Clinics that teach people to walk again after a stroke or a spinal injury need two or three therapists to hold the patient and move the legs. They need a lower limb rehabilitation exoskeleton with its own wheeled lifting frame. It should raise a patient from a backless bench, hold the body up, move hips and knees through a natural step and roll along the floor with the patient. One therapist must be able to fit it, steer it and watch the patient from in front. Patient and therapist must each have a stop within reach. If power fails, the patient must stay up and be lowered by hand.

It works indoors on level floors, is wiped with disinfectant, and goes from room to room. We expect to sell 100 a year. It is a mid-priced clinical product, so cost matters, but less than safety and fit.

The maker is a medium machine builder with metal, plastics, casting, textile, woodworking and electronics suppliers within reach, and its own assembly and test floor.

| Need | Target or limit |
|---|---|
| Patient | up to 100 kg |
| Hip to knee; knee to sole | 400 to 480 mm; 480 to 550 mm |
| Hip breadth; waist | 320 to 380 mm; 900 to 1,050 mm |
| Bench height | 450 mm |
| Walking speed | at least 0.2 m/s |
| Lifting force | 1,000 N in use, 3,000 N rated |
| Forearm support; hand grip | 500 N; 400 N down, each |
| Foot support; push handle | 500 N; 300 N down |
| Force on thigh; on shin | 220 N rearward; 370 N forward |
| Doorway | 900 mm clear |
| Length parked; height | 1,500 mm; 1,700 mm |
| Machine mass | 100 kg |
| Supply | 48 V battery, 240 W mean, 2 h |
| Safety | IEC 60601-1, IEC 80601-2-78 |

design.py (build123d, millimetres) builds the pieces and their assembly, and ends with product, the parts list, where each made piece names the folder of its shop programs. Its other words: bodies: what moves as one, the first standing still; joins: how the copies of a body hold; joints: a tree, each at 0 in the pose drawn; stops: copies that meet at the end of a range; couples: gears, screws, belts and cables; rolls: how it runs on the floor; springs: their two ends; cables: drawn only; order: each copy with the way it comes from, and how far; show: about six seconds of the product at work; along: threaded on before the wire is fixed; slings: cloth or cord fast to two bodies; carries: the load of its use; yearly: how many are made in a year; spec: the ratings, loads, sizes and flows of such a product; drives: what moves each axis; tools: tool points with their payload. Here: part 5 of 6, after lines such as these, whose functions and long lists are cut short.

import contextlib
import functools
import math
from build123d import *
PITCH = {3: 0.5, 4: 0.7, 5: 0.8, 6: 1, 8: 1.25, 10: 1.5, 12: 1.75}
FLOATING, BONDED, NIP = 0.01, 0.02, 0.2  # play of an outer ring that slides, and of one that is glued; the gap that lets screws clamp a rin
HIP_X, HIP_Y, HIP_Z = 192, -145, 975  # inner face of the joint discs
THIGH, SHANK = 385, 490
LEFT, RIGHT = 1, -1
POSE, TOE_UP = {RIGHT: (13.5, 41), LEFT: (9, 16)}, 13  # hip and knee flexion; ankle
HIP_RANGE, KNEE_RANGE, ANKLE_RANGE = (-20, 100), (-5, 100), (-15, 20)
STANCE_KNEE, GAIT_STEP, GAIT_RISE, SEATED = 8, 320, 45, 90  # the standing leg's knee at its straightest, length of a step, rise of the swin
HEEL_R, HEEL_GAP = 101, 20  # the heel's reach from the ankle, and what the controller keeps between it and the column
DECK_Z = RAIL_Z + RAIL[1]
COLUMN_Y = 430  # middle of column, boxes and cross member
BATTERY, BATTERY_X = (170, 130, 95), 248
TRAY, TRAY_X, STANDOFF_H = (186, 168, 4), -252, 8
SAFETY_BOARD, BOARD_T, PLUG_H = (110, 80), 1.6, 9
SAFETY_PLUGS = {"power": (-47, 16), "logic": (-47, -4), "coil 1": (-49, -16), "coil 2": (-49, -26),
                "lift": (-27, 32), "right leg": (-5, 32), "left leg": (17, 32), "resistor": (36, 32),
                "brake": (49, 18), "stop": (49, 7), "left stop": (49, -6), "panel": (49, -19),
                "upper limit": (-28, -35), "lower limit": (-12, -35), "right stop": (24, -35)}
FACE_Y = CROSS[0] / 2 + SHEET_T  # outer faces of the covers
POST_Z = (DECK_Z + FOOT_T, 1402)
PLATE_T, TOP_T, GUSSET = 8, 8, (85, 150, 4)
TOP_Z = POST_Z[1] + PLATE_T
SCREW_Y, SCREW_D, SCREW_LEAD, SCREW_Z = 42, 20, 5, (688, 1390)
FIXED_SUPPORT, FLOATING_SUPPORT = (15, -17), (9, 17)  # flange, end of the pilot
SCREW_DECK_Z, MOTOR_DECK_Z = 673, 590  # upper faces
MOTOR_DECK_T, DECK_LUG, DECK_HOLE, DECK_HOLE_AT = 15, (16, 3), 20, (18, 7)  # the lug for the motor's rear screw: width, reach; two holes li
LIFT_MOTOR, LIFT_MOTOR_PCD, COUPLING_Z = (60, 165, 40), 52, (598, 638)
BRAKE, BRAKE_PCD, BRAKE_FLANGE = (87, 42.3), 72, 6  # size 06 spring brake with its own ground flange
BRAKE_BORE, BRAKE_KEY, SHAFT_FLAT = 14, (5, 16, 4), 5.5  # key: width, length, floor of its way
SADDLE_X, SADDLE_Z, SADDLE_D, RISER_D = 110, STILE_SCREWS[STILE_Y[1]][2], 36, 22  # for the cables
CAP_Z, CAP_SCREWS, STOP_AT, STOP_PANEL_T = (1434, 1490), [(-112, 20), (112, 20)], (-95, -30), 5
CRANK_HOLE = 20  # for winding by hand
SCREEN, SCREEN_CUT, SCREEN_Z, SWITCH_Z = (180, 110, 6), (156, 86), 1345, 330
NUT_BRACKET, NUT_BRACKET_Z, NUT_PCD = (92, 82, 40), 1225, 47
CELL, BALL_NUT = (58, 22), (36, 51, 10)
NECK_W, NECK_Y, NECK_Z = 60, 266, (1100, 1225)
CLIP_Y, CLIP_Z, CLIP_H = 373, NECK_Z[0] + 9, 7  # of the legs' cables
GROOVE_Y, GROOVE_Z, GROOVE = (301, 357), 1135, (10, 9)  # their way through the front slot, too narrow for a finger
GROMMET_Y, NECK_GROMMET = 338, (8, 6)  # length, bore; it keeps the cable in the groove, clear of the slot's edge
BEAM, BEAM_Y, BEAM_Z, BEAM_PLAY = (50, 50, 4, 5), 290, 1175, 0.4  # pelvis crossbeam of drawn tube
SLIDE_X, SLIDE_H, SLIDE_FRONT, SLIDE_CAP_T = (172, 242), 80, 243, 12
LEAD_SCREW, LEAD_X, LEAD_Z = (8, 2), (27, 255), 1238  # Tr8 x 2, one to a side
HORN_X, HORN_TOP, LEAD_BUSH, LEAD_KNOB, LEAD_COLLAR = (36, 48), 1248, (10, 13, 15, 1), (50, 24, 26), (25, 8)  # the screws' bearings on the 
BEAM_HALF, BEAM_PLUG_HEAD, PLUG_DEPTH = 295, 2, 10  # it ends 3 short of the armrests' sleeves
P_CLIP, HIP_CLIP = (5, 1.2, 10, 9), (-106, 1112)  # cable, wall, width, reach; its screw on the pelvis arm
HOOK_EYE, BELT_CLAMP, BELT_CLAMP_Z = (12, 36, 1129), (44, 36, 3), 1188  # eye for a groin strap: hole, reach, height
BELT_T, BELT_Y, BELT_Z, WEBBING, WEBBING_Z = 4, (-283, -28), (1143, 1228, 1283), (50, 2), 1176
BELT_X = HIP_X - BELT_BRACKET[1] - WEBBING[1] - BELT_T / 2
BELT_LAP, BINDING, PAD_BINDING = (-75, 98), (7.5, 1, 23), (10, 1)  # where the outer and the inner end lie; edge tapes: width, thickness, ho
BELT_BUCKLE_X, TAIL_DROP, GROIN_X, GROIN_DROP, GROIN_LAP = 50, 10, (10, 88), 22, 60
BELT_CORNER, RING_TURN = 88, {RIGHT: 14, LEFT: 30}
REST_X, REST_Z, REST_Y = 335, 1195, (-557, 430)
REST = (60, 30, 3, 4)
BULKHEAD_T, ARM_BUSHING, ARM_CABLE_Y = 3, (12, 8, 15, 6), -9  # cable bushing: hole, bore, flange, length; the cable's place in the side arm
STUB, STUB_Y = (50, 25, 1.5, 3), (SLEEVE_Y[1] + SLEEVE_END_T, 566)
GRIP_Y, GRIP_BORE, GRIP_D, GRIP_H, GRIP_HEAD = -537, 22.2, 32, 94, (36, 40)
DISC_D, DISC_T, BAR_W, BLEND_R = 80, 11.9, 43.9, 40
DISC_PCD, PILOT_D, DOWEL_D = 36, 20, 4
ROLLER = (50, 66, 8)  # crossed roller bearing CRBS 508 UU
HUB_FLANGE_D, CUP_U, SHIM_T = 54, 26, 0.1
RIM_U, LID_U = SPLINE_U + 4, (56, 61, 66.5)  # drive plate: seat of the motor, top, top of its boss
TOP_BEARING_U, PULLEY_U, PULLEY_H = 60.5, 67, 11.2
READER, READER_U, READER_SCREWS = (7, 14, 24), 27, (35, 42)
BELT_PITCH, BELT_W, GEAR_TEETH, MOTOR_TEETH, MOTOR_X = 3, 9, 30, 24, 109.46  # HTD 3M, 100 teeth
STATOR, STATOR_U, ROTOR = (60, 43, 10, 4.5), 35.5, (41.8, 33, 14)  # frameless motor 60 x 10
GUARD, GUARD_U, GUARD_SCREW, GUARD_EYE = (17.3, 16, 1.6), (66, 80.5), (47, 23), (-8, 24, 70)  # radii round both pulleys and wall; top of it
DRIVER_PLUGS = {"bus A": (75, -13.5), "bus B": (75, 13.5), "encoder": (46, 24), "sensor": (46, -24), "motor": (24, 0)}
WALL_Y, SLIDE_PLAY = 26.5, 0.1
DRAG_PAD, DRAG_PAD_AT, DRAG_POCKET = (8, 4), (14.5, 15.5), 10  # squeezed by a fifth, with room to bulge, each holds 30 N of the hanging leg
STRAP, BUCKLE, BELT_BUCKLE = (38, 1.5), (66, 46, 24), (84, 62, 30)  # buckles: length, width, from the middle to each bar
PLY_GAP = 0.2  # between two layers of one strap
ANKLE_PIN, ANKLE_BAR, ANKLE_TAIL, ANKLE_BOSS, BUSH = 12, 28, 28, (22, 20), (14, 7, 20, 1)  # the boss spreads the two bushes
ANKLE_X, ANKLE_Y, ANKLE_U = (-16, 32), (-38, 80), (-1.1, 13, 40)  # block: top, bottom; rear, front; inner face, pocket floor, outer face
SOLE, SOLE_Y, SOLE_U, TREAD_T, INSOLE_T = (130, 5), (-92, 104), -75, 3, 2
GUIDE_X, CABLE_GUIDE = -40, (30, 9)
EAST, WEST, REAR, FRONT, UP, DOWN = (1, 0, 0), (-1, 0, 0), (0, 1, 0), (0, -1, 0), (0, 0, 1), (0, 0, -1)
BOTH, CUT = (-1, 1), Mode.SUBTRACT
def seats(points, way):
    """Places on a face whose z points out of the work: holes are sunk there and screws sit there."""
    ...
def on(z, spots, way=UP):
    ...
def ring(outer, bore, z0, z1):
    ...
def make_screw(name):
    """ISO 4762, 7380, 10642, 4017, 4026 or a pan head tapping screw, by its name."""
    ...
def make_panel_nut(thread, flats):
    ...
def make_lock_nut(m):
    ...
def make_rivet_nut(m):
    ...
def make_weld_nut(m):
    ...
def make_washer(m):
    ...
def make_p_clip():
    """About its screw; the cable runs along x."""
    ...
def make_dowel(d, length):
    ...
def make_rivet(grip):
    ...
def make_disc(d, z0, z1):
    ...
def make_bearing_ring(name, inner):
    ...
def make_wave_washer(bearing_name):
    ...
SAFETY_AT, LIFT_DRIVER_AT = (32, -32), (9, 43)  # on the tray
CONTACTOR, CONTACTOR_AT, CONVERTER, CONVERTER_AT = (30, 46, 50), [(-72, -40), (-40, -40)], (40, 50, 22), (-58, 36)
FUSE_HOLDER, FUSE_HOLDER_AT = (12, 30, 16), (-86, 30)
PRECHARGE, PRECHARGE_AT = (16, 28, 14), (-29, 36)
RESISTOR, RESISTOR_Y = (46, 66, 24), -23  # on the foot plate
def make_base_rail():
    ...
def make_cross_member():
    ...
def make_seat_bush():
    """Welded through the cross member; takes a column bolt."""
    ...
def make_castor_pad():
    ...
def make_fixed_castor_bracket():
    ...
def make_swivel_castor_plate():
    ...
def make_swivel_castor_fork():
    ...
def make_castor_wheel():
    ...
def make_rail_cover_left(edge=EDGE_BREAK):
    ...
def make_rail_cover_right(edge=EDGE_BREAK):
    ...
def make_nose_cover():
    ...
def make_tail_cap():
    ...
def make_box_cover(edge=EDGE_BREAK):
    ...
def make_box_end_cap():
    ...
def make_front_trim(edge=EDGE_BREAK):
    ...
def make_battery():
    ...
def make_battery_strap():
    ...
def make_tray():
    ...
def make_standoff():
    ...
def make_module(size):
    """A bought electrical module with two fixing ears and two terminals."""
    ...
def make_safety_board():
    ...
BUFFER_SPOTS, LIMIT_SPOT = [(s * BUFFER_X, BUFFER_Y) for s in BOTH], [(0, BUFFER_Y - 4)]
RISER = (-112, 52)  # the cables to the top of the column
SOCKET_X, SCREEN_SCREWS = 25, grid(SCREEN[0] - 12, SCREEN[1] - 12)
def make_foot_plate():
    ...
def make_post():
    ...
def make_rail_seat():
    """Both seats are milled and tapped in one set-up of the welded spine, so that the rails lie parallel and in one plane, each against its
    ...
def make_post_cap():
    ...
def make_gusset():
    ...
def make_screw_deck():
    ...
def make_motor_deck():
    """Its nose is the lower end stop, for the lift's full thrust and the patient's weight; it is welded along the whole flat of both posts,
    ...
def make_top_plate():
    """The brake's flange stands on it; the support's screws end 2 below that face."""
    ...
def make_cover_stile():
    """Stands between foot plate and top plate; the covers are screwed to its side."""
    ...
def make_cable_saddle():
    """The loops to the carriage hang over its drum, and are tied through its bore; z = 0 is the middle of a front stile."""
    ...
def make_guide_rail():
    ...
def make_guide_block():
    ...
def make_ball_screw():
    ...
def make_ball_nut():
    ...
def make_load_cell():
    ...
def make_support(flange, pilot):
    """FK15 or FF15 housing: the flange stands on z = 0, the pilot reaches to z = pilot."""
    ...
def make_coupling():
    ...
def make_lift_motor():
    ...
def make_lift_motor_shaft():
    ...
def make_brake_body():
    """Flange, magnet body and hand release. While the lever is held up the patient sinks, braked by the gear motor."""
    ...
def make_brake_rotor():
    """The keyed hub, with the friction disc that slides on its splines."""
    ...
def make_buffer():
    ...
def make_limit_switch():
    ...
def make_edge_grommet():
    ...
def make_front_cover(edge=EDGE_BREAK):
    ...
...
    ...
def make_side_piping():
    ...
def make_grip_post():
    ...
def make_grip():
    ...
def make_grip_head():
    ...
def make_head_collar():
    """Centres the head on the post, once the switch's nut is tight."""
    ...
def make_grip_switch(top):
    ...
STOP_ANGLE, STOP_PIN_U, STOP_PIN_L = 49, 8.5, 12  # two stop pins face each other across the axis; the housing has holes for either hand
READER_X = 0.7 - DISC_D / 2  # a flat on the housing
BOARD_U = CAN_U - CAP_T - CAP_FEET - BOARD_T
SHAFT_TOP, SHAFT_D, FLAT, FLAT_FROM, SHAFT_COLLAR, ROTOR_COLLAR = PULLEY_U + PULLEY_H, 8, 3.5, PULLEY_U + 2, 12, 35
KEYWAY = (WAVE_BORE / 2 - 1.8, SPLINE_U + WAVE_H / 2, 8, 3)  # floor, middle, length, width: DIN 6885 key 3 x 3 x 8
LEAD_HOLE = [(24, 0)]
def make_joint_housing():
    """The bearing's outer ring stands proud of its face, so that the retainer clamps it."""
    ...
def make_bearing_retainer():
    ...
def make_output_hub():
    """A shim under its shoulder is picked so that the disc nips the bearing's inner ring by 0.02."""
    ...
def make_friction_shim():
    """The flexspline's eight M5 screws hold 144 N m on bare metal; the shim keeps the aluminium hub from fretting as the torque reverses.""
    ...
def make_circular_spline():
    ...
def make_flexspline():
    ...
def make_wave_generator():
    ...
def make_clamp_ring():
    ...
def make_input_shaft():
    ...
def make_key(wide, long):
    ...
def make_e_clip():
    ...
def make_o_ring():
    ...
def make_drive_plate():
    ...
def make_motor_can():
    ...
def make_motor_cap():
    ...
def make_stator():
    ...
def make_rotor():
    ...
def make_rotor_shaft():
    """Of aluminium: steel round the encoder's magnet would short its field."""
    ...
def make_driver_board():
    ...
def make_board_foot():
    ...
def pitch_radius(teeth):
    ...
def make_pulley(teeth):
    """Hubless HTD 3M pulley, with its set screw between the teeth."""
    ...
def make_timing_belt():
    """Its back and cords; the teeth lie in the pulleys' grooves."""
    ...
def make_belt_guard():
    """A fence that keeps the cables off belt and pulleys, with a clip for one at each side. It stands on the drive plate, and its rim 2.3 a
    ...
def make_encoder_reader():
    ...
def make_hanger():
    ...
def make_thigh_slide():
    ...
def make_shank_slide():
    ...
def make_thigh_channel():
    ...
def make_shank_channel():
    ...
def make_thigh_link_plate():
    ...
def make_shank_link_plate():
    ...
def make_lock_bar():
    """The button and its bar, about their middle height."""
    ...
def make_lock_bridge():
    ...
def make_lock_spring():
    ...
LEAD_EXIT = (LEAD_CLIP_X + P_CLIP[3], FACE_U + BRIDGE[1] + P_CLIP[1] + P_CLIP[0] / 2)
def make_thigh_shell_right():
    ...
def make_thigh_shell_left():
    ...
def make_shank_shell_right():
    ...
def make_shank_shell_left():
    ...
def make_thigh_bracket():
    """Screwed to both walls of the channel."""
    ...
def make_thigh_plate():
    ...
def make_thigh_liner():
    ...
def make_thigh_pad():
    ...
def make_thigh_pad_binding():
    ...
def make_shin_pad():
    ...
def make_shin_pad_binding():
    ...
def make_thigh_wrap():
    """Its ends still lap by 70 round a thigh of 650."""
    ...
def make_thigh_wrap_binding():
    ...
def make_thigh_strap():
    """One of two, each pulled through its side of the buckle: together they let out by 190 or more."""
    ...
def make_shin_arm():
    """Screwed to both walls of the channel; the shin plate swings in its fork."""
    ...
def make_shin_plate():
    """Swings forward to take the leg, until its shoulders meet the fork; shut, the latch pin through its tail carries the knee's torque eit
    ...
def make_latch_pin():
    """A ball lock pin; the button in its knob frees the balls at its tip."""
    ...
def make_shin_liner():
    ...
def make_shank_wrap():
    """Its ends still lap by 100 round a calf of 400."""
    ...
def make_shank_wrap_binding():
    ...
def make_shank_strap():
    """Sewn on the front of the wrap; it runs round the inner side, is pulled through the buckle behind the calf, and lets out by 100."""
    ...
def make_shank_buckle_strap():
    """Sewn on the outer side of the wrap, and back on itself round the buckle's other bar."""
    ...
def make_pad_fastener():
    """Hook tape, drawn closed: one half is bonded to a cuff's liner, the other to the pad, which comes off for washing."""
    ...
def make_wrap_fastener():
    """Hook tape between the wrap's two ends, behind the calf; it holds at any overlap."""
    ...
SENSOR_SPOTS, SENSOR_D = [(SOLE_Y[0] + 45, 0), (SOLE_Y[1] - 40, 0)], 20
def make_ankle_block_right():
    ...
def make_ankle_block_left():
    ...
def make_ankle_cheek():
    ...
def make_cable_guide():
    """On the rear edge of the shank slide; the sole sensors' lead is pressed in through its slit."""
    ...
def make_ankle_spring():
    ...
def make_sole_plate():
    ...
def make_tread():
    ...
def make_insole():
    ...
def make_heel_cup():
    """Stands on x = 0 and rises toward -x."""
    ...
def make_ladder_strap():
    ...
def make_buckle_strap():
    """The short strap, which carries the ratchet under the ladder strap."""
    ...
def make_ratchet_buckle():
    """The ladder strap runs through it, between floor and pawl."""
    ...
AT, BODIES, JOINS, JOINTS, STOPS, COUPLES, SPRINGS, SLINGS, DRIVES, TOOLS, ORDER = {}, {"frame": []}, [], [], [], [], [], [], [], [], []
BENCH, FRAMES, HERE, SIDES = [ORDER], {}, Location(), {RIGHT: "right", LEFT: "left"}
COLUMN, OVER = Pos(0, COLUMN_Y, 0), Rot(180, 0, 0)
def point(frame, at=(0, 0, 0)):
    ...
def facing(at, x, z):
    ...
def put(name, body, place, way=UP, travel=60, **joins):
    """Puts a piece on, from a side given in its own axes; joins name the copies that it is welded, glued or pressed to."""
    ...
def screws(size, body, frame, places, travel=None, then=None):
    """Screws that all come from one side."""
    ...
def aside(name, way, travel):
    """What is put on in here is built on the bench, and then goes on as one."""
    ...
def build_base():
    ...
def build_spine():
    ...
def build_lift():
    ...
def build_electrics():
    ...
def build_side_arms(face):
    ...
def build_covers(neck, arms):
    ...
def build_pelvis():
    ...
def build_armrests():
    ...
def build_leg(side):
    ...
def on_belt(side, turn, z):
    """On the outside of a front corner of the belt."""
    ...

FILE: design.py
def build_belt():
    front, rear, t = BELT_Y[0] - BELT_T / 2, BELT_Y[1] + BELT_T / 2, WEBBING[1]
    with aside("waist belt", UP, 170):
        belt = put("Waist belt", "lift", HERE)
        lining = put("Belt lining", "lift", HERE, travel=150, sew=belt)
        back, _, _ = (put(name, "lift", HERE, "tied", sew=belt) for name in ("Upper binding", "Inner binding", "Lower binding"))
        for z in (BELT_Z[0], BELT_Z[1] - BINDING[0]):
            tapes = {side: put(name, "lift", Pos(0, 0, z), (side, -1, 0), 20, sew=belt) for side, name in ((LEFT, "Front binding"), (RIGHT, "Corner binding"))}
        for x in GROIN_X:
            place = facing((x, BELT_Y[0], BELT_Z[0] + 7), DOWN, REAR)
            with aside(f"groin buckle at {x}", DOWN, GROIN_LAP + 10):
                frame = put("Groin buckle", "lift", place * Pos(GROIN_DROP - 5, 0, 3.5) * Rot(0, 90, 0))
                put("Groin loop", "lift", place, EAST, GROIN_LAP + GROIN_DROP, sew=[belt, frame])
        buckle = put("Belt buckle", "lift", facing((BELT_BUCKLE_X, front, WEBBING_Z), EAST, FRONT))
        webbing = put("Belt webbing", "lift", HERE, "threaded", sew=[belt, buckle])
        put("RIVET 4x2", "lift", tail_rivet(), travel=10)
        for side in BOTH:
            corner = Pos(0, (BELT_T + PLY_GAP) * (side == RIGHT), 0) * on_belt(side, RING_TURN[side], BELT_Z[1] - 1)
            for place, tape in ((corner, tapes[side]), (facing((side * 92, rear, BELT_Z[2] - 1), DOWN, REAR), back)):
                loop = put("Belt loop", "lift", place * Pos(0, 0, BINDING[1]), sew=tape)
                put("Triangle ring", "lift", place * Pos(20, 0, BINDING[1] + t), sew=loop)
        put("Webbing keeper", "lift", on_belt(LEFT, 48, WEBBING_Z + 4) * Pos(0, 0, 2 * t), sew=webbing)
    inside = BELT_X - BELT_T / 2
    for body, place in [("lift", facing((0, rear - BELT_T, 0), EAST, FRONT))] + [(f"{hand} width", facing((side * inside, HIP_Y, 0), (0, -side, 0), (-side, 0, 0))) for side, hand in SIDES.items()]:
        put("Belt clamp", body, place, travel=20)
        screws("ISO10642 M4x16", body, place, on(BELT_CLAMP[2], CLAMP_SCREWS))
    tape = put("Belt fastener", "lift", HERE, travel=150, glue=lining)
    put("Belt pad", "lift", HERE, travel=150, glue=tape)
    SLINGS.extend([copy, "right width", "left width"] for copy in (belt, webbing, lining))
    TOOLS.append({"on": "Back plate-1", "at": [0, HIP_Y, WEBBING_Z], "payload_kg": 100})


def build():
    build_base()
    build_spine()
    face, neck = build_lift()
    build_electrics()
    build_covers(neck, build_side_arms(face))
    build_pelvis()
    for side in SIDES:
        build_leg(side)
    build_belt()
    build_armrests()


# ================================================================ cables
CABLES, PALE, DARK = [], "#c9c9cf rubber", "black rubber"
TRAY_TOP = COLUMN * Pos(TRAY_X, 0, DECK_Z + TRAY[2])


def run(body, frame, *spots):
    return [(body, frame * Pos(spot)) for spot in spots]


def fixed(*spots):
    return run("frame", COLUMN, *spots)


def cable(d, *runs, finish=DARK):
    spots = [(body, place.position) for part in runs for body, place in part]
    steps = [(b - a) * (b - a).length for (_, a), (_, b) in zip(spots, spots[1:])]  # a long run sets the direction at its ends
    ways = [way.normalized() for way in (steps[0], *(a + b for a, b in zip(steps, steps[1:])), steps[-1])]
    CABLES.append({"d": d, "finish": finish, "through": [[body, [round(v, 2) for v in at], [round(v, 3) for v in way]] for (body, at), way in zip(spots, ways)]})


def rising(at, spot, z, high):
    """Straight up from a plug or terminal on the tray."""
    return run("frame", TRAY_TOP * Pos(*at, 0), (*spot, z), (*spot, z + high))


def plug(name, high=22):
    return rising(SAFETY_AT, SAFETY_PLUGS[name], STANDOFF_H + BOARD_T + PLUG_H, high)


def lift_plug(name, high=22):
    return rising(LIFT_DRIVER_AT, DRIVER_PLUGS[name], STANDOFF_H + BOARD_T + PLUG_H * (name != "motor"), high)


def terminal(size, at, end, high=10):
    return rising(at, (0, end * size[1] / 4), size[2] + 5, high)


def into_column(y, z):
    """From the right foot box through the opening in the covers."""
    return fixed((-172, y, z), (-142, y, z))


def hanging_loop(side, y, z):
    """Up the front of the column, over its saddle, and in a hanging loop to the carriage."""
    across, r = fixed((-118, y, z + 70), (-80, y, z + 120), (80, y, z + 120)) if side == LEFT else [], SADDLE_D / 2 + 4.5
    saddle = [(SADDLE_X + r, 700), (SADDLE_X + r, SADDLE_Z), (SADDLE_X, SADDLE_Z + r), (SADDLE_X - r, SADDLE_Z), (SADDLE_X - r, 700)]
    return across + fixed(*((side * x, y, h) for x, h in [(126, z + 170), *saddle, (70, 670)])) + run("lift", COLUMN, (side * 54, y, 980), (side * 54, y, 1045))

def wire_frame():
    first, second = CONTACTOR_AT
    switch, socket = (-SOCKET_X, FACE_Y - 32, SWITCH_Z), (SOCKET_X, FACE_Y - 14, SWITCH_Z)
    pack = BATTERY_X - BATTERY[0] / 2
    cable(6, fixed((pack, 40, 215), (130, 42, 218), (108, 66, 232), (90, 83.5, 242), (52, 83.5, 252), (22, 62, 270), (0, 34, 290), (-18, 22, 322), (-20, 40, SWITCH_Z), (-20, *switch[1:])))
    cable(4, fixed((pack, 28, 230), (125, 28, 236), (106, 10, 300), (70, 0, 335), (32, 24, 332), (SOCKET_X, 55, SWITCH_Z), socket))
    cable(6, fixed((-30, *switch[1:]), (-30, 36, SWITCH_Z), (-48, 6, 334), (-85, -2, 322), (-112, 6, 272)), into_column(10, 248)[::-1], fixed((-290, -18, 250)), terminal(CONTACTOR, first, 1, 18)[::-1])
    cable(4, fixed((pack, 0, 200), (135, 0, 200), (108, -28, 200), (80, -58, 200), (-80, -58, 200), (-112, -26, 195)), into_column(-12, 192)[::-1], fixed((-235, -16, 214)), plug("power", 28)[::-1])  # the return
    cable(4, terminal(CONTACTOR, first, -1), run("frame", TRAY_TOP, (-56, -51.5, 80)), terminal(CONTACTOR, second, -1)[::-1])
    cable(4, terminal(CONTACTOR, second, 1), run("frame", TRAY_TOP, (-27, -22, 79)), plug("power", 45)[::-1])
    for end, way in ((1, [(-36, -14, 68), (-31, 16, 60)]), (-1, [(-40, -44, 80), (-35, -8, 92), (-30, 34, 72)])):  # across the second contactor
        cable(2.5, terminal(CONTACTOR, second, end, 5), run("frame", TRAY_TOP, *way), terminal(PRECHARGE, PRECHARGE_AT, -end, 20)[::-1])
    cable(4, terminal(CONTACTOR, first, 1, 5), run("frame", TRAY_TOP, (-76, -8, 72)), terminal(FUSE_HOLDER, FUSE_HOLDER_AT, -1, 26)[::-1])
    cable(3, terminal(FUSE_HOLDER, FUSE_HOLDER_AT, 1, 16), run("frame", TRAY_TOP, (-72, 31, 54)), terminal(CONVERTER, CONVERTER_AT, -1, 12)[::-1])
    cable(3, terminal(CONVERTER, CONVERTER_AT, 1, 14), run("frame", TRAY_TOP, (-38, 28, 58), (-19, -16, 54)), plug("logic", 18)[::-1])
    for name, (x, y) in zip(("coil 1", "coil 2"), CONTACTOR_AT):
        cable(2.5, run("frame", TRAY_TOP, (x + 10, y - 16, CONTACTOR[2]), (x + 10, y - 16, CONTACTOR[2] + 8), (x / 2 - 2, y - 16, 72)), plug(name, 34)[::-1])
    cable(5, plug("lift", 18), run("frame", TRAY_TOP, (22, 8, 58), (60, 24, 58)), lift_plug("bus A", 18)[::-1])
    bottom = MOTOR_DECK_Z - MOTOR_DECK_T - LIFT_MOTOR[1]
    for d, name, y, x in ((6, "motor", 30, 10), (4, "encoder", 42, -10)):
        cable(d, lift_plug(name, 32), into_column(y, 232), fixed((-112, y - 16, 275), (-96, y - 48, 335), (-52, y - 46, 353), (x - 16, y - 12, 361), (x, SCREW_Y, bottom - 26), (x, SCREW_Y, bottom)))
    top = POST_Z[0] + RESISTOR[2] + 5
    cable(4, plug("resistor"), into_column(0, 215), fixed((-112, -14, 245), (-85, -34, 285), (-45, -30, 275), (-RESISTOR[1] / 4, RESISTOR_Y, top + 40), (-RESISTOR[1] / 4, RESISTOR_Y, top)))
    (x, y), brake = RISER, TOP_Z + TOP_T + 26
    for d, name, dx, dy, end in ((4, "brake", 5, 2, [(x + 8, y, 1428), (-70, 46, brake), (-BRAKE[0] / 2, SCREW_Y, brake)]),
                                 (4, "stop", -4, -3, [(x - 8, y - 14, 1430), (-118, 0, 1430), (-102, -24, 1428), (*STOP_AT, CAP_Z[1] - 40)]),
                                 (3, "upper limit", -3, 5, [(x - 2, y - 6, 1440), (-70, -2, 1458), (-14, -18, 1460), (*LIMIT_SPOT[0], TOP_Z + 22)])):
        cable(d, plug(name), into_column(y + dy, 210 + dx), fixed((x + dx, y + dy, 260), (x + dx, y + dy, 1405), *end))
    cable(5, plug("panel"), into_column(38, 195), fixed((-100, 62, 260), (-100, 66, 1200), (-88, 83, 1240), (-70, 85, 1268), (-62, 97, 1284), (-60, 103, SCREEN_Z - SCREEN_CUT[1] / 2)))
    cable(3, plug("lower limit"), into_column(-16, 240), fixed((-112, -22, 310), (-30, -28, 440), (*LIMIT_SPOT[0], MOTOR_DECK_Z - 70), (*LIMIT_SPOT[0], MOTOR_DECK_Z - 22)))
    cell = NUT_BRACKET_Z - CELL[1] / 2
    cable(3, lift_plug("sensor"), into_column(-6, 200), fixed((-122, -24, 225)), hanging_loop(RIGHT, -72, 200),
          run("lift", COLUMN, (-54, -56, 1160), (-52, -28, 1185), (-48, -2, 1192), (-40, 20, 1205), (-25, SCREW_Y - 13, cell)))
    for side, name in ((RIGHT, "right stop"), (LEFT, "left stop")):  # drawn in from the column, with the switch's small plug first
        x, way, top = side * REST_X, SIDE_ARM_Y + ARM_CABLE_Y, REST_Z + REST[1] / 2 + GRIP_FLANGE[1] + GRIP_H + GRIP_HEAD[1] - 22
        cable(3, plug(name), into_column(-12 + 4 * side, 225), fixed((-120, -26, 250)), hanging_loop(side, -65, 225),
              run("lift", COLUMN, (side * 72, -52, 1160), (side * 86, -30, 1192), (side * 85, -6, REST_Z), (side * 98, way - COLUMN_Y, REST_Z), (side * 200, way - COLUMN_Y, REST_Z)),
              run("lift", HERE, (x - side * 44, way, REST_Z), (x - side * 24, way, REST_Z), (x + side * 4, REST_Y[1] - 8, REST_Z), (x + side * 12, 380, REST_Z), (x + side * 12, -470, REST_Z),
                  (x, GRIP_Y + 16, REST_Z - 3), (x, GRIP_Y, REST_Z + 12), (x, GRIP_Y, REST_Z + 40), (x, GRIP_Y, top)))


def wire_leg(side):
    hand, top = SIDES[side], BOARD_U + BOARD_T
    hip, knee = f"{hand} hip", f"{hand} knee"

    def link(body, *spots):
        """y counts toward the rear on either leg."""
        return run(body, FRAMES[body], *((x, side * y, u) for x, y, u in spots))

    def socket(body, name, high=14):
        x, y = DRIVER_PLUGS[name]
        return run(body, FRAMES[body], (MOTOR_X + x, y, top + PLUG_H + high), (MOTOR_X + x, y, top + PLUG_H))

    def past_drive(body, way):
        """Through the guard's clip, and at the rear through the P-clip, which takes any pull off the plug."""
        (x, y, u), (at, screw) = GUARD_EYE, GUARD_SCREW
        clip = (way * (screw + P_CLIP[3]), LID_U[1] + 2 + P_CLIP[1] + P_CLIP[0] / 2)
        return link(body, (x - 8, way * y, u), (x + 8, way * y, u), (at - 8, *clip), (at + 8, *clip), (78, way * 37, 56), (MOTOR_X, way * 39.5, 44))

    near, far = ("bus A", "bus B")[::-side]
    clip, groove = NECK_W / 2 + CLIP_H, NECK_W / 2 - GROOVE[1] / 2
    neck = [(clip, CLIP_Y, CLIP_Z - 6), (clip, CLIP_Y, CLIP_Z + 6), (34, 367, 1129), (27, 352, GROOVE_Z), (groove, GROMMET_Y + 5, GROOVE_Z), (groove, GROMMET_Y - 5, GROOVE_Z), (groove + 1, 322, GROOVE_Z), (34, 306, 1133), (44, 290, 1129)]
    slack = [(52, 250, 1118), (58, 150, 1092), (84, 62, 1030), (142, -10, 1000)] if side == LEFT else [(-68, 270, 1120), (-112, 250, 1106), (-150, 190, 1108)]
    carrier = [(208, -56, 1010), (240, -88, 1044)] if side == LEFT else [(-200, 140, 1092), (-230, 60, 1112), (-234, -24, 1084), (-242, -72, 1062)]
    x, y, z = side * (SLIDE_X[1] + P_CLIP[1] + P_CLIP[0] / 2), HIP_CLIP[0] + P_CLIP[3], HIP_CLIP[1]
    loop = [(247, -100, 1156), (248, -114, 1178), (249, -140, 1182), (250, -161, 1160), (251, -163, 1110), (249, -148, 1062)]  # in the pelvis cover; full flexion draws 50 of it out
    cable(6, plug(f"{hand} leg"), into_column(14 + 6 * side, 205), fixed((-116, -14, 232)), hanging_loop(side, -57, 205),
          run("lift", HERE, *((side * x, y, z) for x, y, z in neck), *slack), run(f"{hand} width", HERE, *carrier, (x, y, z - 26)), finish=PALE)
    cable(5, run(f"{hand} width", HERE, (x, y, z - 26), (x, y, z + 10), *((side * a, b, c) for a, b, c in loop)), link(hip, (-48, 20, 64)), past_drive(hip, 1), link(hip, (150, 28, 52), (172, 16, 58)), socket(hip, near))
    cable(5, socket(hip, far)[::-1], link(hip, (200, -15, 62), (228, -17, 50), (251, -4, 35), *((LEAD_EXIT[0], y, LEAD_EXIT[1]) for y in (WALL_Y - 8, WALL_Y + 18)), (264, 94, 48), (284, 138, 70), (318, 156, 80)), link(knee, (-6, 112, 76), (3, 48, 68), (18, 33, 68)), past_drive(knee, 1)[2:], link(knee, (150, 28, 52), (172, 16, 57)), socket(knee, near))
    for body in (hip, knee):
        end = READER_U - 5 + READER[2]
        cable(3, link(body, (READER_X - 3, 0, end), (READER_X - 4, -3, end + 11), (READER_X + 4, -14, end + 21)), past_drive(body, -1), link(body, (140, -28, 52)), socket(body, "encoder", 10))
        cable(4, run(body, FRAMES[body] * Pos(MOTOR_X, 0, 0), (*LEAD_HOLE[0], STATOR_U - STATOR[3]), (*LEAD_HOLE[0], top)))
    foot, slide, lead = f"{hand} ankle", f"{hand} shank length", ANKLE_X[1] - 1
    (heel, _), (ball, _) = SENSOR_SPOTS
    guide = (ANKLE_BAR / 2 + CABLE_GUIDE[1] / 2, DISC_T + 3)
    cable(1.6, link(foot, (lead, SENSOR_D / 2 - ball, SOLE_U), (lead, -SENSOR_D / 2 - heel, SOLE_U)))
    cable(1.8, link(foot, (lead, -heel, SOLE_U + SENSOR_D / 2), (lead, -heel, -12), (lead - 4, -heel, 2), (12, -heel - 2, 12), (-12, 34, 15)),
          link(slide, (GUIDE_X + 18, *guide), (GUIDE_X - 18, *guide)), link(knee, (385, 14, 26), (350, -16, 30), (315, 14, 36), (270, -18, 36), (225, 8, 42), (180, 0, 52)), socket(knee, "sensor", 10))


# ================================================================ product
STEEL, SHAFT, WIRE, NYLON, FABRIC = "structural steel S355", "alloy steel 42CrMo4", "spring steel", "PA12", "fabric"
ALU, HARD_ALU, SHEET = "aluminium 6061-T6", "aluminium 7075-T6", "aluminium 5052-H32"
WHITE, SLATE, GREY, BLACK, BARE, CLOTH = "#ecebf0 paint", "#353a4a paint", "#5c5c66 paint", "black anodised", "aluminium", "black fabric"
FIXED_CASTOR, SWIVEL_CASTOR = "fixed plate castor 75 x 32, polyurethane, 100 kg", "swivel plate castor with brake 75 x 32, polyurethane, 100 kg, pedal cut 15 shorter"
LIFT_GEAR_MOTOR, BALL_SCREW = "brushless planetary gear motor 48 V 200 W with multi-turn absolute encoder (RS-485), 10 to 1, 5 N m, 300 rpm", "ball screw 20 x 5 with flange nut, ends machined"
REDUCER, OUTPUT_BEARING = "strain wave reducer, high torque cup type, size 20, 120 to 1, 52 N m, 113 peak", "sealed crossed roller bearing 50 x 66 x 8"
LIFT_BRAKE = "spring brake 4 N m, 24 V 20 W, with friction flange and hand release"
WIDTH_SCREW, PIPING = "lead screw Tr8 x 2 with bronze flange nut, cut to length, with a flat", "leather piping cord 2.5"
FRAMELESS_MOTOR = "frameless brushless motor 60 x 10, 48 V, 0.5 N m, 5.5 A"


def made(name, material, finish):
    return {name: {"folder": name.lower().replace(" ", "_"), "material": material, "finish": finish}}


def bought(name, finish, grams, threads=None, **more):
    return {"bought": name, "finish": finish, "grams": grams, **({"threads": threads} if threads else {}), **more}


def inner(m, places, depth, pitch=None):
    return [{"male": False, "d": m, "pitch": pitch or PITCH[m], "from": point(place), "to": point(place, (0, 0, -depth))} for place in places]


def outer(m, pitch, z0, z1):
    return [{"male": True, "d": m, "pitch": pitch, "from": [0, 0, z0], "to": [0, 0, z1]}]


def pulley_thread(teeth):
    root = pitch_radius(teeth) - 1.7
    return inner(3, seats([(root, 0, PULLEY_H / 2)], EAST), root - SHAFT_D / 2)


STANCE_REACH = math.sqrt(THIGH ** 2 + SHANK ** 2 + 2 * THIGH * SHANK * math.cos(math.radians(STANCE_KNEE)))
ANKLE_HEIGHT = ANKLE_X[1] + SOLE[1] + TREAD_T + 4  # with the tread just clear of the floor


def knee_limit(hip, thigh=THIGH, shank=SHANK):
    """The controller's limit on knee flexion, from the hip's angle and the lengths as set: it keeps the heel off the column in every pose."""
    room = COLUMN_Y - FACE_Y - HIP_Y - HEEL_R - HEEL_GAP + thigh * math.sin(math.radians(hip))
    return min(KNEE_RANGE[1], hip + math.degrees(math.asin(room / shank))) if room < shank else KNEE_RANGE[1]


def hip_over_ankle(phase):
    """The standing leg stays nearly straight, so the lift rises and sinks by 15, at its own even speed, in each step of 1.2 s."""
    lowest = math.sqrt(STANCE_REACH ** 2 - (GAIT_STEP / 2) ** 2)
    return STANCE_REACH - (STANCE_REACH - lowest) * abs(2 - phase % 4) / 2


def gait(phase):
    """Hip, knee and ankle in one of the eight phases of a stride."""
    swing = max(0, phase % 8 - 4)
    ahead = -GAIT_STEP / 2 * math.cos(swing * math.pi / 4) if swing else GAIT_STEP * (2 - phase % 8) / 4
    below = hip_over_ankle(phase) - GAIT_RISE * math.sin(swing * math.pi / 4)
    knee = math.acos((ahead ** 2 + below ** 2 - THIGH ** 2 - SHANK ** 2) / (2 * THIGH * SHANK))
    hip = math.atan2(ahead, below) + math.atan2(SHANK * math.sin(knee), THIGH + SHANK * math.cos(knee))
    return math.degrees(hip), math.degrees(knee), min(ANKLE_RANGE[1], math.degrees(knee - hip))


def stride(right, left, seconds, **more):
    angles = {}
    for side, (hip, knee, ankle) in ((RIGHT, right), (LEFT, left)):
        for name, angle, drawn in zip(("hip", "knee", "ankle"), (hip, min(knee, knee_limit(hip)), ankle), (*POSE[side], TOE_UP)):
            angles[f"{SIDES[side]} {name}"] = round(angle - drawn, 1)
    return {"move": {**angles, **more}, "seconds": seconds}


def rising_from_chair(angle, seconds):
    """Shanks plumb and soles on the floor: the lift carries the patient, and the frame rolls forward over his feet."""
    turn = math.radians(angle)
    return stride(*2 * [(angle, angle, 0)], seconds, lift=round(THIGH * math.cos(turn) + SHANK + ANKLE_HEIGHT - HIP_Z, 1), roll=round(THIGH * (1 - math.sin(turn))))


def walking(phase):
    return stride(gait(phase), gait(phase + 4), 0.3, lift=round(hip_over_ankle(phase) + ANKLE_HEIGHT - HIP_Z, 1), roll=THIGH + GAIT_STEP * (phase - 2) / 4)


def placed(name, piece):
    return [place * piece for place in AT[name]]


build()
wire_frame()
for leg in SIDES:
    wire_leg(leg)

if __name__ == "__main__":
    assembly = Compound(children=[
        *placed("Cross member", make_cross_member()),  # Cross member
        *placed("Seat bush", make_seat_bush()),  # Seat bush
        *placed("Base rail", make_base_rail()),  # Base rail
        *placed("Castor pad", make_castor_pad()),  # Castor pad
        *placed("Fixed castor", make_fixed_castor_bracket()),  # Fixed castor
        *placed("Front wheel", make_castor_wheel()),  # Front wheel
        *placed("Swivel castor", make_swivel_castor_plate()),  # Swivel castor
        *placed("Castor fork", make_swivel_castor_fork()),  # Castor fork
        *placed("Rear wheel", make_castor_wheel()),  # Rear wheel
        *placed("Rail cover right", make_rail_cover_right()),  # Rail cover right
        *placed("Nose cover", make_nose_cover()),  # Nose cover
        *placed("Tail cap", make_tail_cap()),  # Tail cap
        *placed("Rail cover left", make_rail_cover_left()),  # Rail cover left
        *placed("Rivet nut M4", make_rivet_nut(4)),  # Rivet nut M4
        *placed("Foot plate", make_foot_plate()),  # Foot plate
        *placed("Post", make_post()),  # Post
        *placed("Gusset", make_gusset()),  # Gusset
        *placed("Rail seat", make_rail_seat()),  # Rail seat
        *placed("Post cap", make_post_cap()),  # Post cap
        *placed("Motor deck", make_motor_deck()),  # Motor deck
        *placed("Screw deck", make_screw_deck()),  # Screw deck
        *placed("Cover stile", make_cover_stile()),  # Cover stile
        *placed("Braking resistor", make_module(RESISTOR)),  # Braking resistor
        *placed("Guide rail", make_guide_rail()),  # Guide rail
        *placed("Cable saddle", make_cable_saddle()),  # Cable saddle
        *placed("Buffer", make_buffer()),  # Buffer
        *placed("Limit switch", make_limit_switch()),  # Limit switch
        *placed("Lift motor", make_lift_motor()),  # Lift motor
        *placed("Lift motor shaft", make_lift_motor_shaft()),  # Lift motor shaft
        *placed("Coupling", make_coupling()),  # Coupling
        *placed("Ball screw", make_ball_screw()),  # Ball screw
        *placed("Ball nut", make_ball_nut()),  # Ball nut
        *placed("Fixed support", make_support(*FIXED_SUPPORT)),  # Fixed support
        *placed("Fixed support bearing", ring(21, 15, *FIXED_SUPPORT[::-1])),  # Fixed support bearing
        *placed("Bearing nut", ring(25, 15, 0, 8)),  # Bearing nut
        *placed("Load cell", make_load_cell()),  # Load cell
        *placed("Carriage plate", make_carriage_plate()),  # Carriage plate
        *placed("Guide block", make_guide_block()),  # Guide block
        *placed("Neck", make_neck()),  # Neck
        *placed("Cable clip", make_cable_clip()),  # Cable clip
        *placed("Neck grommet", make_neck_grommet()),  # Neck grommet
        *placed("Nut bracket", make_nut_bracket()),  # Nut bracket
        *placed("Top plate", make_top_plate()),  # Top plate
        *placed("Cable bushing", make_panel_unit([(18, -11), (RISER_D - 1, -11), (RISER_D + 0.06, -9), (RISER_D + 0.06, 0), (25, 0), (25, 1.5), (18, 1.5)])),  # Cable bushing
        *placed("Floating support", make_support(*FLOATING_SUPPORT)),  # Floating support
        *placed("Floating support bearing", ring(21, 15, 8, FLOATING_SUPPORT[1])),  # Floating support bearing
        *placed("Brake key", make_key(*BRAKE_KEY[:2])),  # Brake key
        *placed("Lift brake", make_brake_body()),  # Lift brake
        *placed("Lift brake rotor", make_brake_rotor()),  # Lift brake rotor
        *placed("Battery", make_battery()),  # Battery
        *placed("Battery strap", make_battery_strap()),  # Battery strap
        *placed("Tray", make_tray()),  # Tray
        *placed("Standoff", make_standoff()),  # Standoff
        *placed("Safety board", make_safety_board()),  # Safety board
        *placed("Driver board", make_driver_board()),  # Driver board
        *placed("Contactor", make_module(CONTACTOR)),  # Contactor
        *placed("Converter", make_module(CONVERTER)),  # Converter
        *placed("Fuse holder", make_module(FUSE_HOLDER)),  # Fuse holder
        *placed("Precharge resistor", make_module(PRECHARGE)),  # Precharge resistor
        *placed("Arm flange", make_arm_flange()),  # Arm flange
        *placed("Side arm", make_side_arm()),  # Side arm
        *placed("Side arm bulkhead", make_side_arm_bulkhead()),  # Side arm bulkhead
        *placed("Side arm rib", make_side_arm_rib()),  # Side arm rib
        *placed("Side arm gusset", make_side_arm_gusset()),  # Side arm gusset
        *placed("Arm sleeve right", make_arm_sleeve_right()),  # Arm sleeve right
        *placed("Sleeve end", make_sleeve_end()),  # Sleeve end
        *placed("Arm cable bushing", make_arm_bushing()),  # Arm cable bushing
        *placed("Arm sleeve left", make_arm_sleeve_left()),  # Arm sleeve left
        *placed("Front pleats lower", make_pleats("Front", "lower")),  # Front pleats lower
        *placed("Front pleats upper", make_pleats("Front", "upper")),  # Front pleats upper
        *placed("Side pleats lower", make_pleats("Side", "lower")),  # Side pleats lower
        *placed("Side pleats upper", make_pleats("Side", "upper")),  # Side pleats upper
        *placed("Front cover", make_front_cover()),  # Front cover
        *placed("Edge grommet", make_edge_grommet()),  # Edge grommet
        *placed("Rear cover", make_rear_cover()),  # Rear cover
        *placed("Screen housing", make_screen_housing()),  # Screen housing
        *placed("Panel computer", make_panel_computer()),  # Panel computer
        *placed("Main switch", make_panel_unit([(0, -32), (20, -32), (20, -14), (22, -14), (22, 0), (28, 0), (28, 3), (20, 4), (20, 8, 2), (0, 8)])),  # Main switch
        *placed("Panel nut 22", make_panel_nut(22, 26)),  # Panel nut 22
        *placed("Charging socket", make_panel_unit([(0, -14), (12, -14), (12, -9), (16, -9), (16, 0), (19, 0), (19, 2), (16, 2), (16, 7), (13, 7), (13, 1), (0, 1)])),  # Charging socket
        *placed("Socket cap", make_panel_unit([(15.6, 2), (19, 2), (19, 9, 1), (0, 9), (0, 7), (15.6, 7)])),  # Socket cap
        *placed("Panel nut 16", make_panel_nut(16, 19)),  # Panel nut 16
        *placed("Slot bezel", make_slot_bezel()),  # Slot bezel
        *placed("Top cap", make_top_cap()),  # Top cap
        *placed("Emergency stop", make_panel_unit([(0, -40), (21, -40), (21, -14), (22, -14), (22, 0), (29, 0), (29, 10), (20, 12), (20, 20), (40, 20), (40, 30, 6), (0, 33)])),  # Emergency stop
        *placed("Hole plug", make_panel_unit([(0, -6), (CRANK_HOLE - 1, -6), (CRANK_HOLE + 0.06, -4), (CRANK_HOLE + 0.06, 0), (24, 0), (22, 1.5), (0, 1.5)])),  # Hole plug
        *placed("Box cover", make_box_cover()),  # Box cover
        *placed("Box end cap", make_box_end_cap()),  # Box end cap
        *placed("Front trim", make_front_trim()),  # Front trim
        *placed("Crossbeam", make_crossbeam()),  # Crossbeam
        *placed("Crossbeam plug", make_tube_plug(BEAM, BEAM_PLUG_HEAD)),  # Crossbeam plug
        *placed("Neck cap", make_neck_cap()),  # Neck cap
        *placed("Back stay", make_back_stay()),  # Back stay
        *placed("Back plate", make_back_plate()),  # Back plate
        *placed("Groin strap", make_groin_strap()),  # Groin strap
        *placed("Groin pad", make_groin_pad()),  # Groin pad
        *placed("Snap hook", make_snap_hook()),  # Snap hook
        *placed("Width slide", make_width_slide()),  # Width slide
        *placed("Pelvis arm", make_pelvis_arm()),  # Pelvis arm
        *placed("Hanger", make_hanger()),  # Hanger
        *placed("Belt bracket", make_belt_bracket()),  # Belt bracket
        *placed("Pelvis cover right", make_pelvis_cover_right()),  # Pelvis cover right
        *placed("Slide cap", make_slide_cap()),  # Slide cap
        *placed("Clamp lever", make_clamp_lever()),  # Clamp lever
        *placed("Lead screw bush", make_flanged_bush(LEAD_SCREW[0], LEAD_BUSH)),  # Lead screw bush
        *placed("Width knob", make_width_knob()),  # Width knob
        *placed("Lead screw", make_lead_screw()),  # Lead screw
        *placed("Lead nut", make_lead_nut()),  # Lead nut
        *placed("Clamp collar", ring(LEAD_COLLAR[0], LEAD_SCREW[0], 0, LEAD_COLLAR[1])),  # Clamp collar
        *placed("Pelvis cover left", make_pelvis_cover_left()),  # Pelvis cover left
        *placed("Thigh channel", make_thigh_channel()),  # Thigh channel
        *placed("Thigh slide", make_thigh_slide()),  # Thigh slide
        *placed("Thigh link plate", make_thigh_link_plate()),  # Thigh link plate
        *placed("Lock bar", make_lock_bar()),  # Lock bar
        *placed("Lock spring", make_lock_spring()),  # Lock spring
        *placed("Drag pad", make_disc(DRAG_PAD[0], 0, DRAG_PAD[1])),  # Drag pad
        *placed("Lock bridge", make_lock_bridge()),  # Lock bridge
        *placed("Joint housing", make_joint_housing()),  # Joint housing
        *placed("Output hub", make_output_hub()),  # Output hub
        *placed("Encoder ring", ring(60, HUB_FLANGE_D + 0.05, 0, 4)),  # Encoder ring
        *placed("Bearing shim", ring(HUB_FLANGE_D, ROLLER[0] + 0.1, 0, NIP)),  # Bearing shim
        *placed("Output bearing outer ring", ring(ROLLER[1], 58.2, 0, ROLLER[2])),  # Output bearing outer ring
        *placed("Output bearing inner ring", ring(57.8, ROLLER[0], 0, ROLLER[2])),  # Output bearing inner ring
        *placed("Bearing 686 outer ring", make_bearing_ring("686", False)),  # Bearing 686 outer ring
        *placed("Bearing 686 inner ring", make_bearing_ring("686", True)),  # Bearing 686 inner ring
        *placed("Wave washer 13", make_wave_washer("686")),  # Wave washer 13
        *placed("Bearing retainer", make_bearing_retainer()),  # Bearing retainer
        *placed("Stop pin", make_dowel(DOWEL_D, STOP_PIN_L)),  # Stop pin
        *placed("Friction shim", make_friction_shim()),  # Friction shim
        *placed("Flexspline", make_flexspline()),  # Flexspline
        *placed("Clamp ring", make_clamp_ring()),  # Clamp ring
        *placed("Circular spline", make_circular_spline()),  # Circular spline
        *placed("Input shaft", make_input_shaft()),  # Input shaft
        *placed("Wave generator key", make_key(KEYWAY[3], KEYWAY[2])),  # Wave generator key
        *placed("Wave generator", make_wave_generator()),  # Wave generator
        *placed("Drive plate", make_drive_plate()),  # Drive plate
        *placed("Bearing 6800 outer ring", make_bearing_ring("6800", False)),  # Bearing 6800 outer ring
        *placed("Bearing 6800 inner ring", make_bearing_ring("6800", True)),  # Bearing 6800 inner ring
        *placed("Motor can", make_motor_can()),  # Motor can
        *placed("Stator", make_stator()),  # Stator
        *placed("Rotor shaft", make_rotor_shaft()),  # Rotor shaft
        *placed("Rotor", make_rotor()),  # Rotor
        *placed("Encoder magnet", make_disc(6, 0, 2.5)),  # Encoder magnet
        *placed("Motor cap", make_motor_cap()),  # Motor cap
        *placed("Wave washer 19", make_wave_washer("6800")),  # Wave washer 19
        *placed("Board foot", make_board_foot()),  # Board foot
        *placed("Gear pulley", make_pulley(GEAR_TEETH)),  # Gear pulley
        *placed("Motor pulley", make_pulley(MOTOR_TEETH)),  # Motor pulley
        *placed("Timing belt", make_timing_belt()),  # Timing belt

        *placed("Belt guard", make_belt_guard()),  # Belt guard
        *placed("Encoder reader", make_encoder_reader()),  # Encoder reader
        *placed("Shank channel", make_shank_channel()),  # Shank channel
        *placed("Shank slide", make_shank_slide()),  # Shank slide
        *placed("Shank link plate", make_shank_link_plate()),  # Shank link plate
        *placed("Ankle bush", make_flanged_bush(ANKLE_PIN, BUSH)),  # Ankle bush
        *placed("Ankle block right", make_ankle_block_right()),  # Ankle block right
        *placed("Ankle spring", make_ankle_spring()),  # Ankle spring
        *placed("Ankle cheek", make_ankle_cheek()),  # Ankle cheek
        *placed("Sole plate", make_sole_plate()),  # Sole plate
        *placed("Tread", make_tread()),  # Tread
        *placed("Heel cup", make_heel_cup()),  # Heel cup
        *placed("Insole", make_insole()),  # Insole
        *placed("Sole sensor", make_disc(SENSOR_D, 0, INSOLE_T)),  # Sole sensor
        *placed("Buckle strap", make_buckle_strap()),  # Buckle strap
        *placed("Ladder strap", make_ladder_strap()),  # Ladder strap
        *placed("Ratchet buckle", make_ratchet_buckle()),  # Ratchet buckle
        *placed("Cable guide", make_cable_guide()),  # Cable guide
        *placed("Thigh shell right", make_thigh_shell_right()),  # Thigh shell right
        *placed("Shank shell right", make_shank_shell_right()),  # Shank shell right
        *placed("Thigh plate", make_thigh_plate()),  # Thigh plate
        *placed("Thigh bracket", make_thigh_bracket()),  # Thigh bracket
        *placed("Thigh wrap", make_thigh_wrap()),  # Thigh wrap
        *placed("Thigh wrap binding", make_thigh_wrap_binding()),  # Thigh wrap binding
        *placed("Thigh liner", make_thigh_liner()),  # Thigh liner
        *placed("Thigh pad", make_thigh_pad()),  # Thigh pad
        *placed("Thigh pad binding", make_thigh_pad_binding()),  # Thigh pad binding
        *placed("Pad fastener", make_pad_fastener()),  # Pad fastener
        *placed("Thigh strap", make_thigh_strap()),  # Thigh strap
        *placed("Cuff buckle", make_buckle(BUCKLE, STRAP)),  # Cuff buckle
        *placed("Strap tail", make_strap_tail()),  # Strap tail
        *placed("Shin arm", make_shin_arm()),  # Shin arm
        *placed("Shin plate", make_shin_plate()),  # Shin plate
        *placed("Shank wrap", make_shank_wrap()),  # Shank wrap
        *placed("Shank wrap binding", make_shank_wrap_binding()),  # Shank wrap binding
        *placed("Shank strap", make_shank_strap()),  # Shank strap
        *placed("Shank buckle strap", make_shank_buckle_strap()),  # Shank buckle strap
        *placed("Shin liner", make_shin_liner()),  # Shin liner
        *placed("Wrap fastener", make_wrap_fastener()),  # Wrap fastener
        *placed("Shin pad", make_shin_pad()),  # Shin pad
        *placed("Shin pad binding", make_shin_pad_binding()),  # Shin pad binding
        *placed("Latch pin", make_latch_pin()),  # Latch pin
        *placed("Ankle block left", make_ankle_block_left()),  # Ankle block left
        *placed("Thigh shell left", make_thigh_shell_left()),  # Thigh shell left
        *placed("Shank shell left", make_shank_shell_left()),  # Shank shell left
        *placed("Waist belt", make_waist_belt()),  # Waist belt
        *placed("Belt lining", make_belt_lining()),  # Belt lining
        *placed("Belt fastener", make_belt_fastener()),  # Belt fastener
        *placed("Belt pad", make_belt_pad()),  # Belt pad
        *placed("Upper binding", make_upper_binding()),  # Upper binding
        *placed("Inner binding", make_inner_binding()),  # Inner binding
        *placed("Lower binding", make_lower_binding()),  # Lower binding
        *placed("Front binding", make_front_binding()),  # Front binding
        *placed("Corner binding", make_corner_binding()),  # Corner binding
        *placed("Belt webbing", make_belt_webbing()),  # Belt webbing
        *placed("Belt buckle", make_buckle(BELT_BUCKLE, WEBBING)),  # Belt buckle
        *placed("Belt loop", make_belt_loop()),  # Belt loop
        *placed("Triangle ring", make_triangle_ring()),  # Triangle ring
        *placed("Webbing keeper", make_webbing_keeper()),  # Webbing keeper
        *placed("Groin buckle", make_groin_buckle()),  # Groin buckle
        *placed("Groin loop", make_groin_loop()),  # Groin loop
        *placed("Belt clamp", make_belt_clamp()),  # Belt clamp
        *placed("Push bar", make_push_bar()),  # Push bar
        *placed("Bar cheek", make_bar_cheek()),  # Bar cheek
        *placed("Handle stub", make_handle_stub()),  # Handle stub
        *placed("Rivet nut M5", make_rivet_nut(5)),  # Rivet nut M5
        *placed("Weld nut M5", make_weld_nut(5)),  # Weld nut M5
        *placed("Handle plug", make_tube_plug(STUB)),  # Handle plug
        *placed("Sleeve collar", make_sleeve_collar()),  # Sleeve collar
        *placed("Arm beam", make_arm_beam()),  # Arm beam
        *placed("Arm beam plug", make_tube_plug(REST)),  # Arm beam plug
        *placed("Beam packer", make_beam_packer()),  # Beam packer
        *placed("Pad board", make_pad_board()),  # Pad board
        *placed("Pad foam", make_pad_foam()),  # Pad foam
        *placed("Pad cover", make_pad_cover()),  # Pad cover
        *placed("End piping", make_end_piping()),  # End piping
        *placed("Side piping", make_side_piping()),  # Side piping
        *placed("Grip post", make_grip_post()),  # Grip post
        *placed("Grip", make_grip()),  # Grip
        *placed("Head collar", make_head_collar()),  # Head collar
        *placed("Grip head", make_grip_head()),  # Grip head
        *placed("Stop button", make_grip_switch([(18, 1.5), (0, 1.5)])),  # Stop button
        *placed("DIN6799 7", make_e_clip()),  # DIN6799 7
        *placed("ISO2338 4x12", make_dowel(4, 12)),  # ISO2338 4x12
        *placed("ISO2338 4x24", make_dowel(4, 24)),  # ISO2338 4x24
        *placed("ISO2338 6x14", make_dowel(6, 14)),  # ISO2338 6x14
        *placed("ISO2338 6x20", make_dowel(6, 20)),  # ISO2338 6x20
        *placed("ISO2338 12x40", make_dowel(12, 40)),  # ISO2338 12x40
        *placed("ISO4017 M6x10", make_screw("ISO4017 M6x10")),  # ISO4017 M6x10
        *placed("ISO4026 M3x6", make_screw("ISO4026 M3x6")),  # ISO4026 M3x6
        *placed("ISO4026 M4x8", make_screw("ISO4026 M4x8")),  # ISO4026 M4x8
        *placed("ISO4026 M5x10", make_screw("ISO4026 M5x10")),  # ISO4026 M5x10
        *placed("ISO4762 M3x6", make_screw("ISO4762 M3x6")),  # ISO4762 M3x6
        *placed("ISO4762 M3x10", make_screw("ISO4762 M3x10")),  # ISO4762 M3x10
        *placed("ISO4762 M3x12", make_screw("ISO4762 M3x12")),  # ISO4762 M3x12
        *placed("ISO4762 M3x16", make_screw("ISO4762 M3x16")),  # ISO4762 M3x16
        *placed("ISO4762 M3x20", make_screw("ISO4762 M3x20")),  # ISO4762 M3x20
        *placed("ISO4762 M3x30", make_screw("ISO4762 M3x30")),  # ISO4762 M3x30
        *placed("ISO4762 M4x8", make_screw("ISO4762 M4x8")),  # ISO4762 M4x8
        *placed("ISO4762 M4x10", make_screw("ISO4762 M4x10")),  # ISO4762 M4x10
        *placed("ISO4762 M4x12", make_screw("ISO4762 M4x12")),  # ISO4762 M4x12
        *placed("ISO4762 M4x16", make_screw("ISO4762 M4x16")),  # ISO4762 M4x16
        *placed("ISO4762 M4x20", make_screw("ISO4762 M4x20")),  # ISO4762 M4x20
        *placed("ISO4762 M4x50", make_screw("ISO4762 M4x50")),  # ISO4762 M4x50
        *placed("ISO4762 M5x12", make_screw("ISO4762 M5x12")),  # ISO4762 M5x12
        *placed("ISO4762 M5x16", make_screw("ISO4762 M5x16")),  # ISO4762 M5x16
        *placed("ISO4762 M5x20", make_screw("ISO4762 M5x20")),  # ISO4762 M5x20
        *placed("ISO4762 M5x25", make_screw("ISO4762 M5x25")),  # ISO4762 M5x25
        *placed("ISO4762 M5x40", make_screw("ISO4762 M5x40")),  # ISO4762 M5x40
        *placed("ISO4762 M5x70", make_screw("ISO4762 M5x70")),  # ISO4762 M5x70
        *placed("ISO4762 M6x20", make_screw("ISO4762 M6x20")),  # ISO4762 M6x20
        *placed("ISO4762 M6x25", make_screw("ISO4762 M6x25")),  # ISO4762 M6x25
        *placed("ISO4762 M6x40", make_screw("ISO4762 M6x40")),  # ISO4762 M6x40
        *placed("ISO4762 M6x50", make_screw("ISO4762 M6x50")),  # ISO4762 M6x50
        *placed("ISO4762 M8x16", make_screw("ISO4762 M8x16")),  # ISO4762 M8x16
        *placed("ISO4762 M8x20", make_screw("ISO4762 M8x20")),  # ISO4762 M8x20
        *placed("ISO4762 M8x30", make_screw("ISO4762 M8x30")),  # ISO4762 M8x30
        *placed("ISO4762 M8x40", make_screw("ISO4762 M8x40")),  # ISO4762 M8x40
        *placed("ISO4762 M10x30", make_screw("ISO4762 M10x30")),  # ISO4762 M10x30
        *placed("ISO7089 M5", make_washer(5)),  # ISO7089 M5
        *placed("ISO7380 M3x6", make_screw("ISO7380 M3x6")),  # ISO7380 M3x6
        *placed("ISO7380 M3x8", make_screw("ISO7380 M3x8")),  # ISO7380 M3x8
        *placed("ISO7380 M3x12", make_screw("ISO7380 M3x12")),  # ISO7380 M3x12
        *placed("ISO7380 M4x6", make_screw("ISO7380 M4x6")),  # ISO7380 M4x6
        *placed("ISO7380 M4x8", make_screw("ISO7380 M4x8")),  # ISO7380 M4x8
        *placed("ISO7380 M4x10", make_screw("ISO7380 M4x10")),  # ISO7380 M4x10
        *placed("ISO7380 M4x12", make_screw("ISO7380 M4x12")),  # ISO7380 M4x12
        *placed("ISO7380 M4x16", make_screw("ISO7380 M4x16")),  # ISO7380 M4x16
        *placed("ISO7380 M5x12", make_screw("ISO7380 M5x12")),  # ISO7380 M5x12
        *placed("ISO7380 M5x16", make_screw("ISO7380 M5x16")),  # ISO7380 M5x16
        *placed("ISO7040 M5", make_lock_nut(5)),  # ISO7040 M5
        *placed("ISO10642 M3x8", make_screw("ISO10642 M3x8")),  # ISO10642 M3x8
        *placed("ISO10642 M3x16", make_screw("ISO10642 M3x16")),  # ISO10642 M3x16
        *placed("ISO10642 M4x12", make_screw("ISO10642 M4x12")),  # ISO10642 M4x12
        *placed("ISO10642 M4x16", make_screw("ISO10642 M4x16")),  # ISO10642 M4x16
        *placed("ISO10642 M5x16", make_screw("ISO10642 M5x16")),  # ISO10642 M5x16
        *placed("ISO10642 M5x20", make_screw("ISO10642 M5x20")),  # ISO10642 M5x20
        *placed("ISO10642 M6x20", make_screw("ISO10642 M6x20")),  # ISO10642 M6x20
        *placed("ORING 70x1.5", make_o_ring()),  # ORING 70x1.5
        *placed("P clip", make_p_clip()),  # P clip
        *placed("RIVET 4x2", make_rivet(2)),  # RIVET 4x2
        *placed("RIVET 4x7", make_rivet(7)),  # RIVET 4x7
        *placed("TAPPING 4.2x13", make_screw("TAPPING 4.2x13")),  # TAPPING 4.2x13
        *placed("TAPPING 4.2x38", make_screw("TAPPING 4.2x38")),  # TAPPING 4.2x38
    ])

product = {
    "name": "Lower limb rehabilitation exoskeleton with lifting frame",
    "yearly": 100,
    "pieces": {
        **made("Cross member", STEEL, SLATE),
        **made("Seat bush", STEEL, SLATE),
        **made("Base rail", STEEL, SLATE),
        **made("Castor pad", STEEL, SLATE),
        **made("Rail cover right", SHEET, WHITE),
        **made("Rail cover left", SHEET, WHITE),
        **made("Nose cover", NYLON, WHITE),
        **made("Tail cap", NYLON, WHITE),
        **made("Foot plate", STEEL, SLATE),
        **made("Post", STEEL, SLATE),
        **made("Gusset", STEEL, SLATE),
        **made("Rail seat", STEEL, SLATE),
        **made("Post cap", STEEL, SLATE),
        **made("Motor deck", STEEL, SLATE),
        **made("Screw deck", STEEL, SLATE),
        **made("Carriage plate", ALU, BARE),
        **made("Neck", ALU, WHITE),
        **made("Nut bracket", ALU, BARE),
        **made("Cover stile", ALU, BARE),
        **made("Cable saddle", NYLON, "black plastic"),
        **made("Top plate", ALU, BARE),
        **made("Battery strap", SHEET, BARE),
        **made("Tray", SHEET, BARE),
        **made("Safety board", "FR4", "green plastic"),
        **made("Driver board", "FR4", "green plastic"),
        **made("Arm flange", STEEL, WHITE),
        **made("Side arm", STEEL, WHITE),
        **made("Side arm bulkhead", STEEL, WHITE),
        **made("Side arm rib", STEEL, WHITE),
        **made("Arm sleeve right", STEEL, WHITE),
        **made("Arm sleeve left", STEEL, WHITE),
        **made("Sleeve end", STEEL, WHITE),
        **made("Push bar", ALU, WHITE),
        **made("Bar cheek", ALU, WHITE),
        **made("Handle stub", STEEL, WHITE),
        **made("Front cover", SHEET, WHITE),
        **made("Rear cover", SHEET, WHITE),
        **made("Slot bezel", SHEET, SLATE),
        **made("Top cap", NYLON, WHITE),
        **made("Box cover", SHEET, WHITE),
        **made("Box end cap", NYLON, GREY),
        **made("Front trim", SHEET, SLATE),
        **made("Crossbeam", ALU, BARE),
        **made("Neck cap", ALU, WHITE),
        **made("Back stay", ALU, BLACK),
        **made("Back plate", ALU, BLACK),
        **made("Width slide", ALU, WHITE),
        **made("Pelvis arm", ALU, BLACK),
        **made("Hanger", ALU, BLACK),
        **made("Belt bracket", HARD_ALU, BARE),
        **made("Belt clamp", ALU, BLACK),
        **made("Pelvis cover right", NYLON, WHITE),
        **made("Pelvis cover left", NYLON, WHITE),
        **made("Slide cap", ALU, WHITE),
        **made("Thigh channel", ALU, BLACK),
        **made("Thigh slide", ALU, BLACK),
        **made("Thigh link plate", SHEET, BLACK),
        **made("Shank channel", ALU, BLACK),
        **made("Shank slide", ALU, BLACK),
        **made("Shank link plate", SHEET, BLACK),
        **made("Lock bar", ALU, BLACK),
        **made("Lock spring", WIRE, "steel"),
        **made("Lock bridge", ALU, BLACK),
        **made("Joint housing", ALU, BLACK),
        **made("Output hub", HARD_ALU, BARE),
        **made("Bearing retainer", STEEL, "blackened steel"),
        **made("Clamp ring", STEEL, "blackened steel"),
        **made("Input shaft", SHAFT, "steel"),
        **made("Drive plate", ALU, BLACK),
        **made("Motor can", ALU, BLACK),
        **made("Rotor shaft", HARD_ALU, BARE),
        **made("Motor cap", ALU, BLACK),
        **made("Belt guard", NYLON, "black plastic"),
        **made("Ankle block right", ALU, BLACK),
        **made("Ankle block left", ALU, BLACK),
        **made("Ankle spring", WIRE, "steel"),
        **made("Ankle cheek", ALU, BLACK),
        **made("Sole plate", ALU, BLACK),
        **made("Tread", "rubber", "black rubber"),
        **made("Heel cup", NYLON, "black plastic"),
        **made("Insole", "rubber", "#2b2b30 rubber"),
        **made("Buckle strap", "PP", "black plastic"),
        **made("Cable guide", NYLON, "black plastic"),
        **made("Thigh shell right", NYLON, WHITE),
        **made("Thigh shell left", NYLON, WHITE),
        **made("Shank shell right", NYLON, WHITE),
        **made("Shank shell left", NYLON, WHITE),
        **made("Thigh plate", SHEET, BLACK),
        **made("Thigh bracket", SHEET, BLACK),
        **made("Thigh liner", ALU, BARE),
        **made("Thigh pad", "foam", CLOTH),
        **made("Thigh pad binding", FABRIC, CLOTH),
        **made("Thigh wrap", FABRIC, CLOTH),
        **made("Thigh strap", FABRIC, CLOTH),
        **made("Strap tail", FABRIC, CLOTH),
        **made("Shin arm", ALU, BLACK),
        **made("Shin plate", ALU, BLACK),
        **made("Shin liner", ALU, BARE),
        **made("Shank wrap", FABRIC, CLOTH),
        **made("Wrap fastener", FABRIC, CLOTH),
        **made("Shin pad", "foam", CLOTH),
        **made("Shin pad binding", FABRIC, CLOTH),
        **made("Waist belt", FABRIC, CLOTH),
        **made("Upper binding", FABRIC, CLOTH),
        **made("Inner binding", FABRIC, CLOTH),
        **made("Lower binding", FABRIC, CLOTH),
        **made("Front binding", FABRIC, CLOTH),
        **made("Corner binding", FABRIC, CLOTH),
        **made("Belt webbing", FABRIC, CLOTH),
        **made("Belt loop", FABRIC, CLOTH),
        **made("Groin loop", FABRIC, CLOTH),
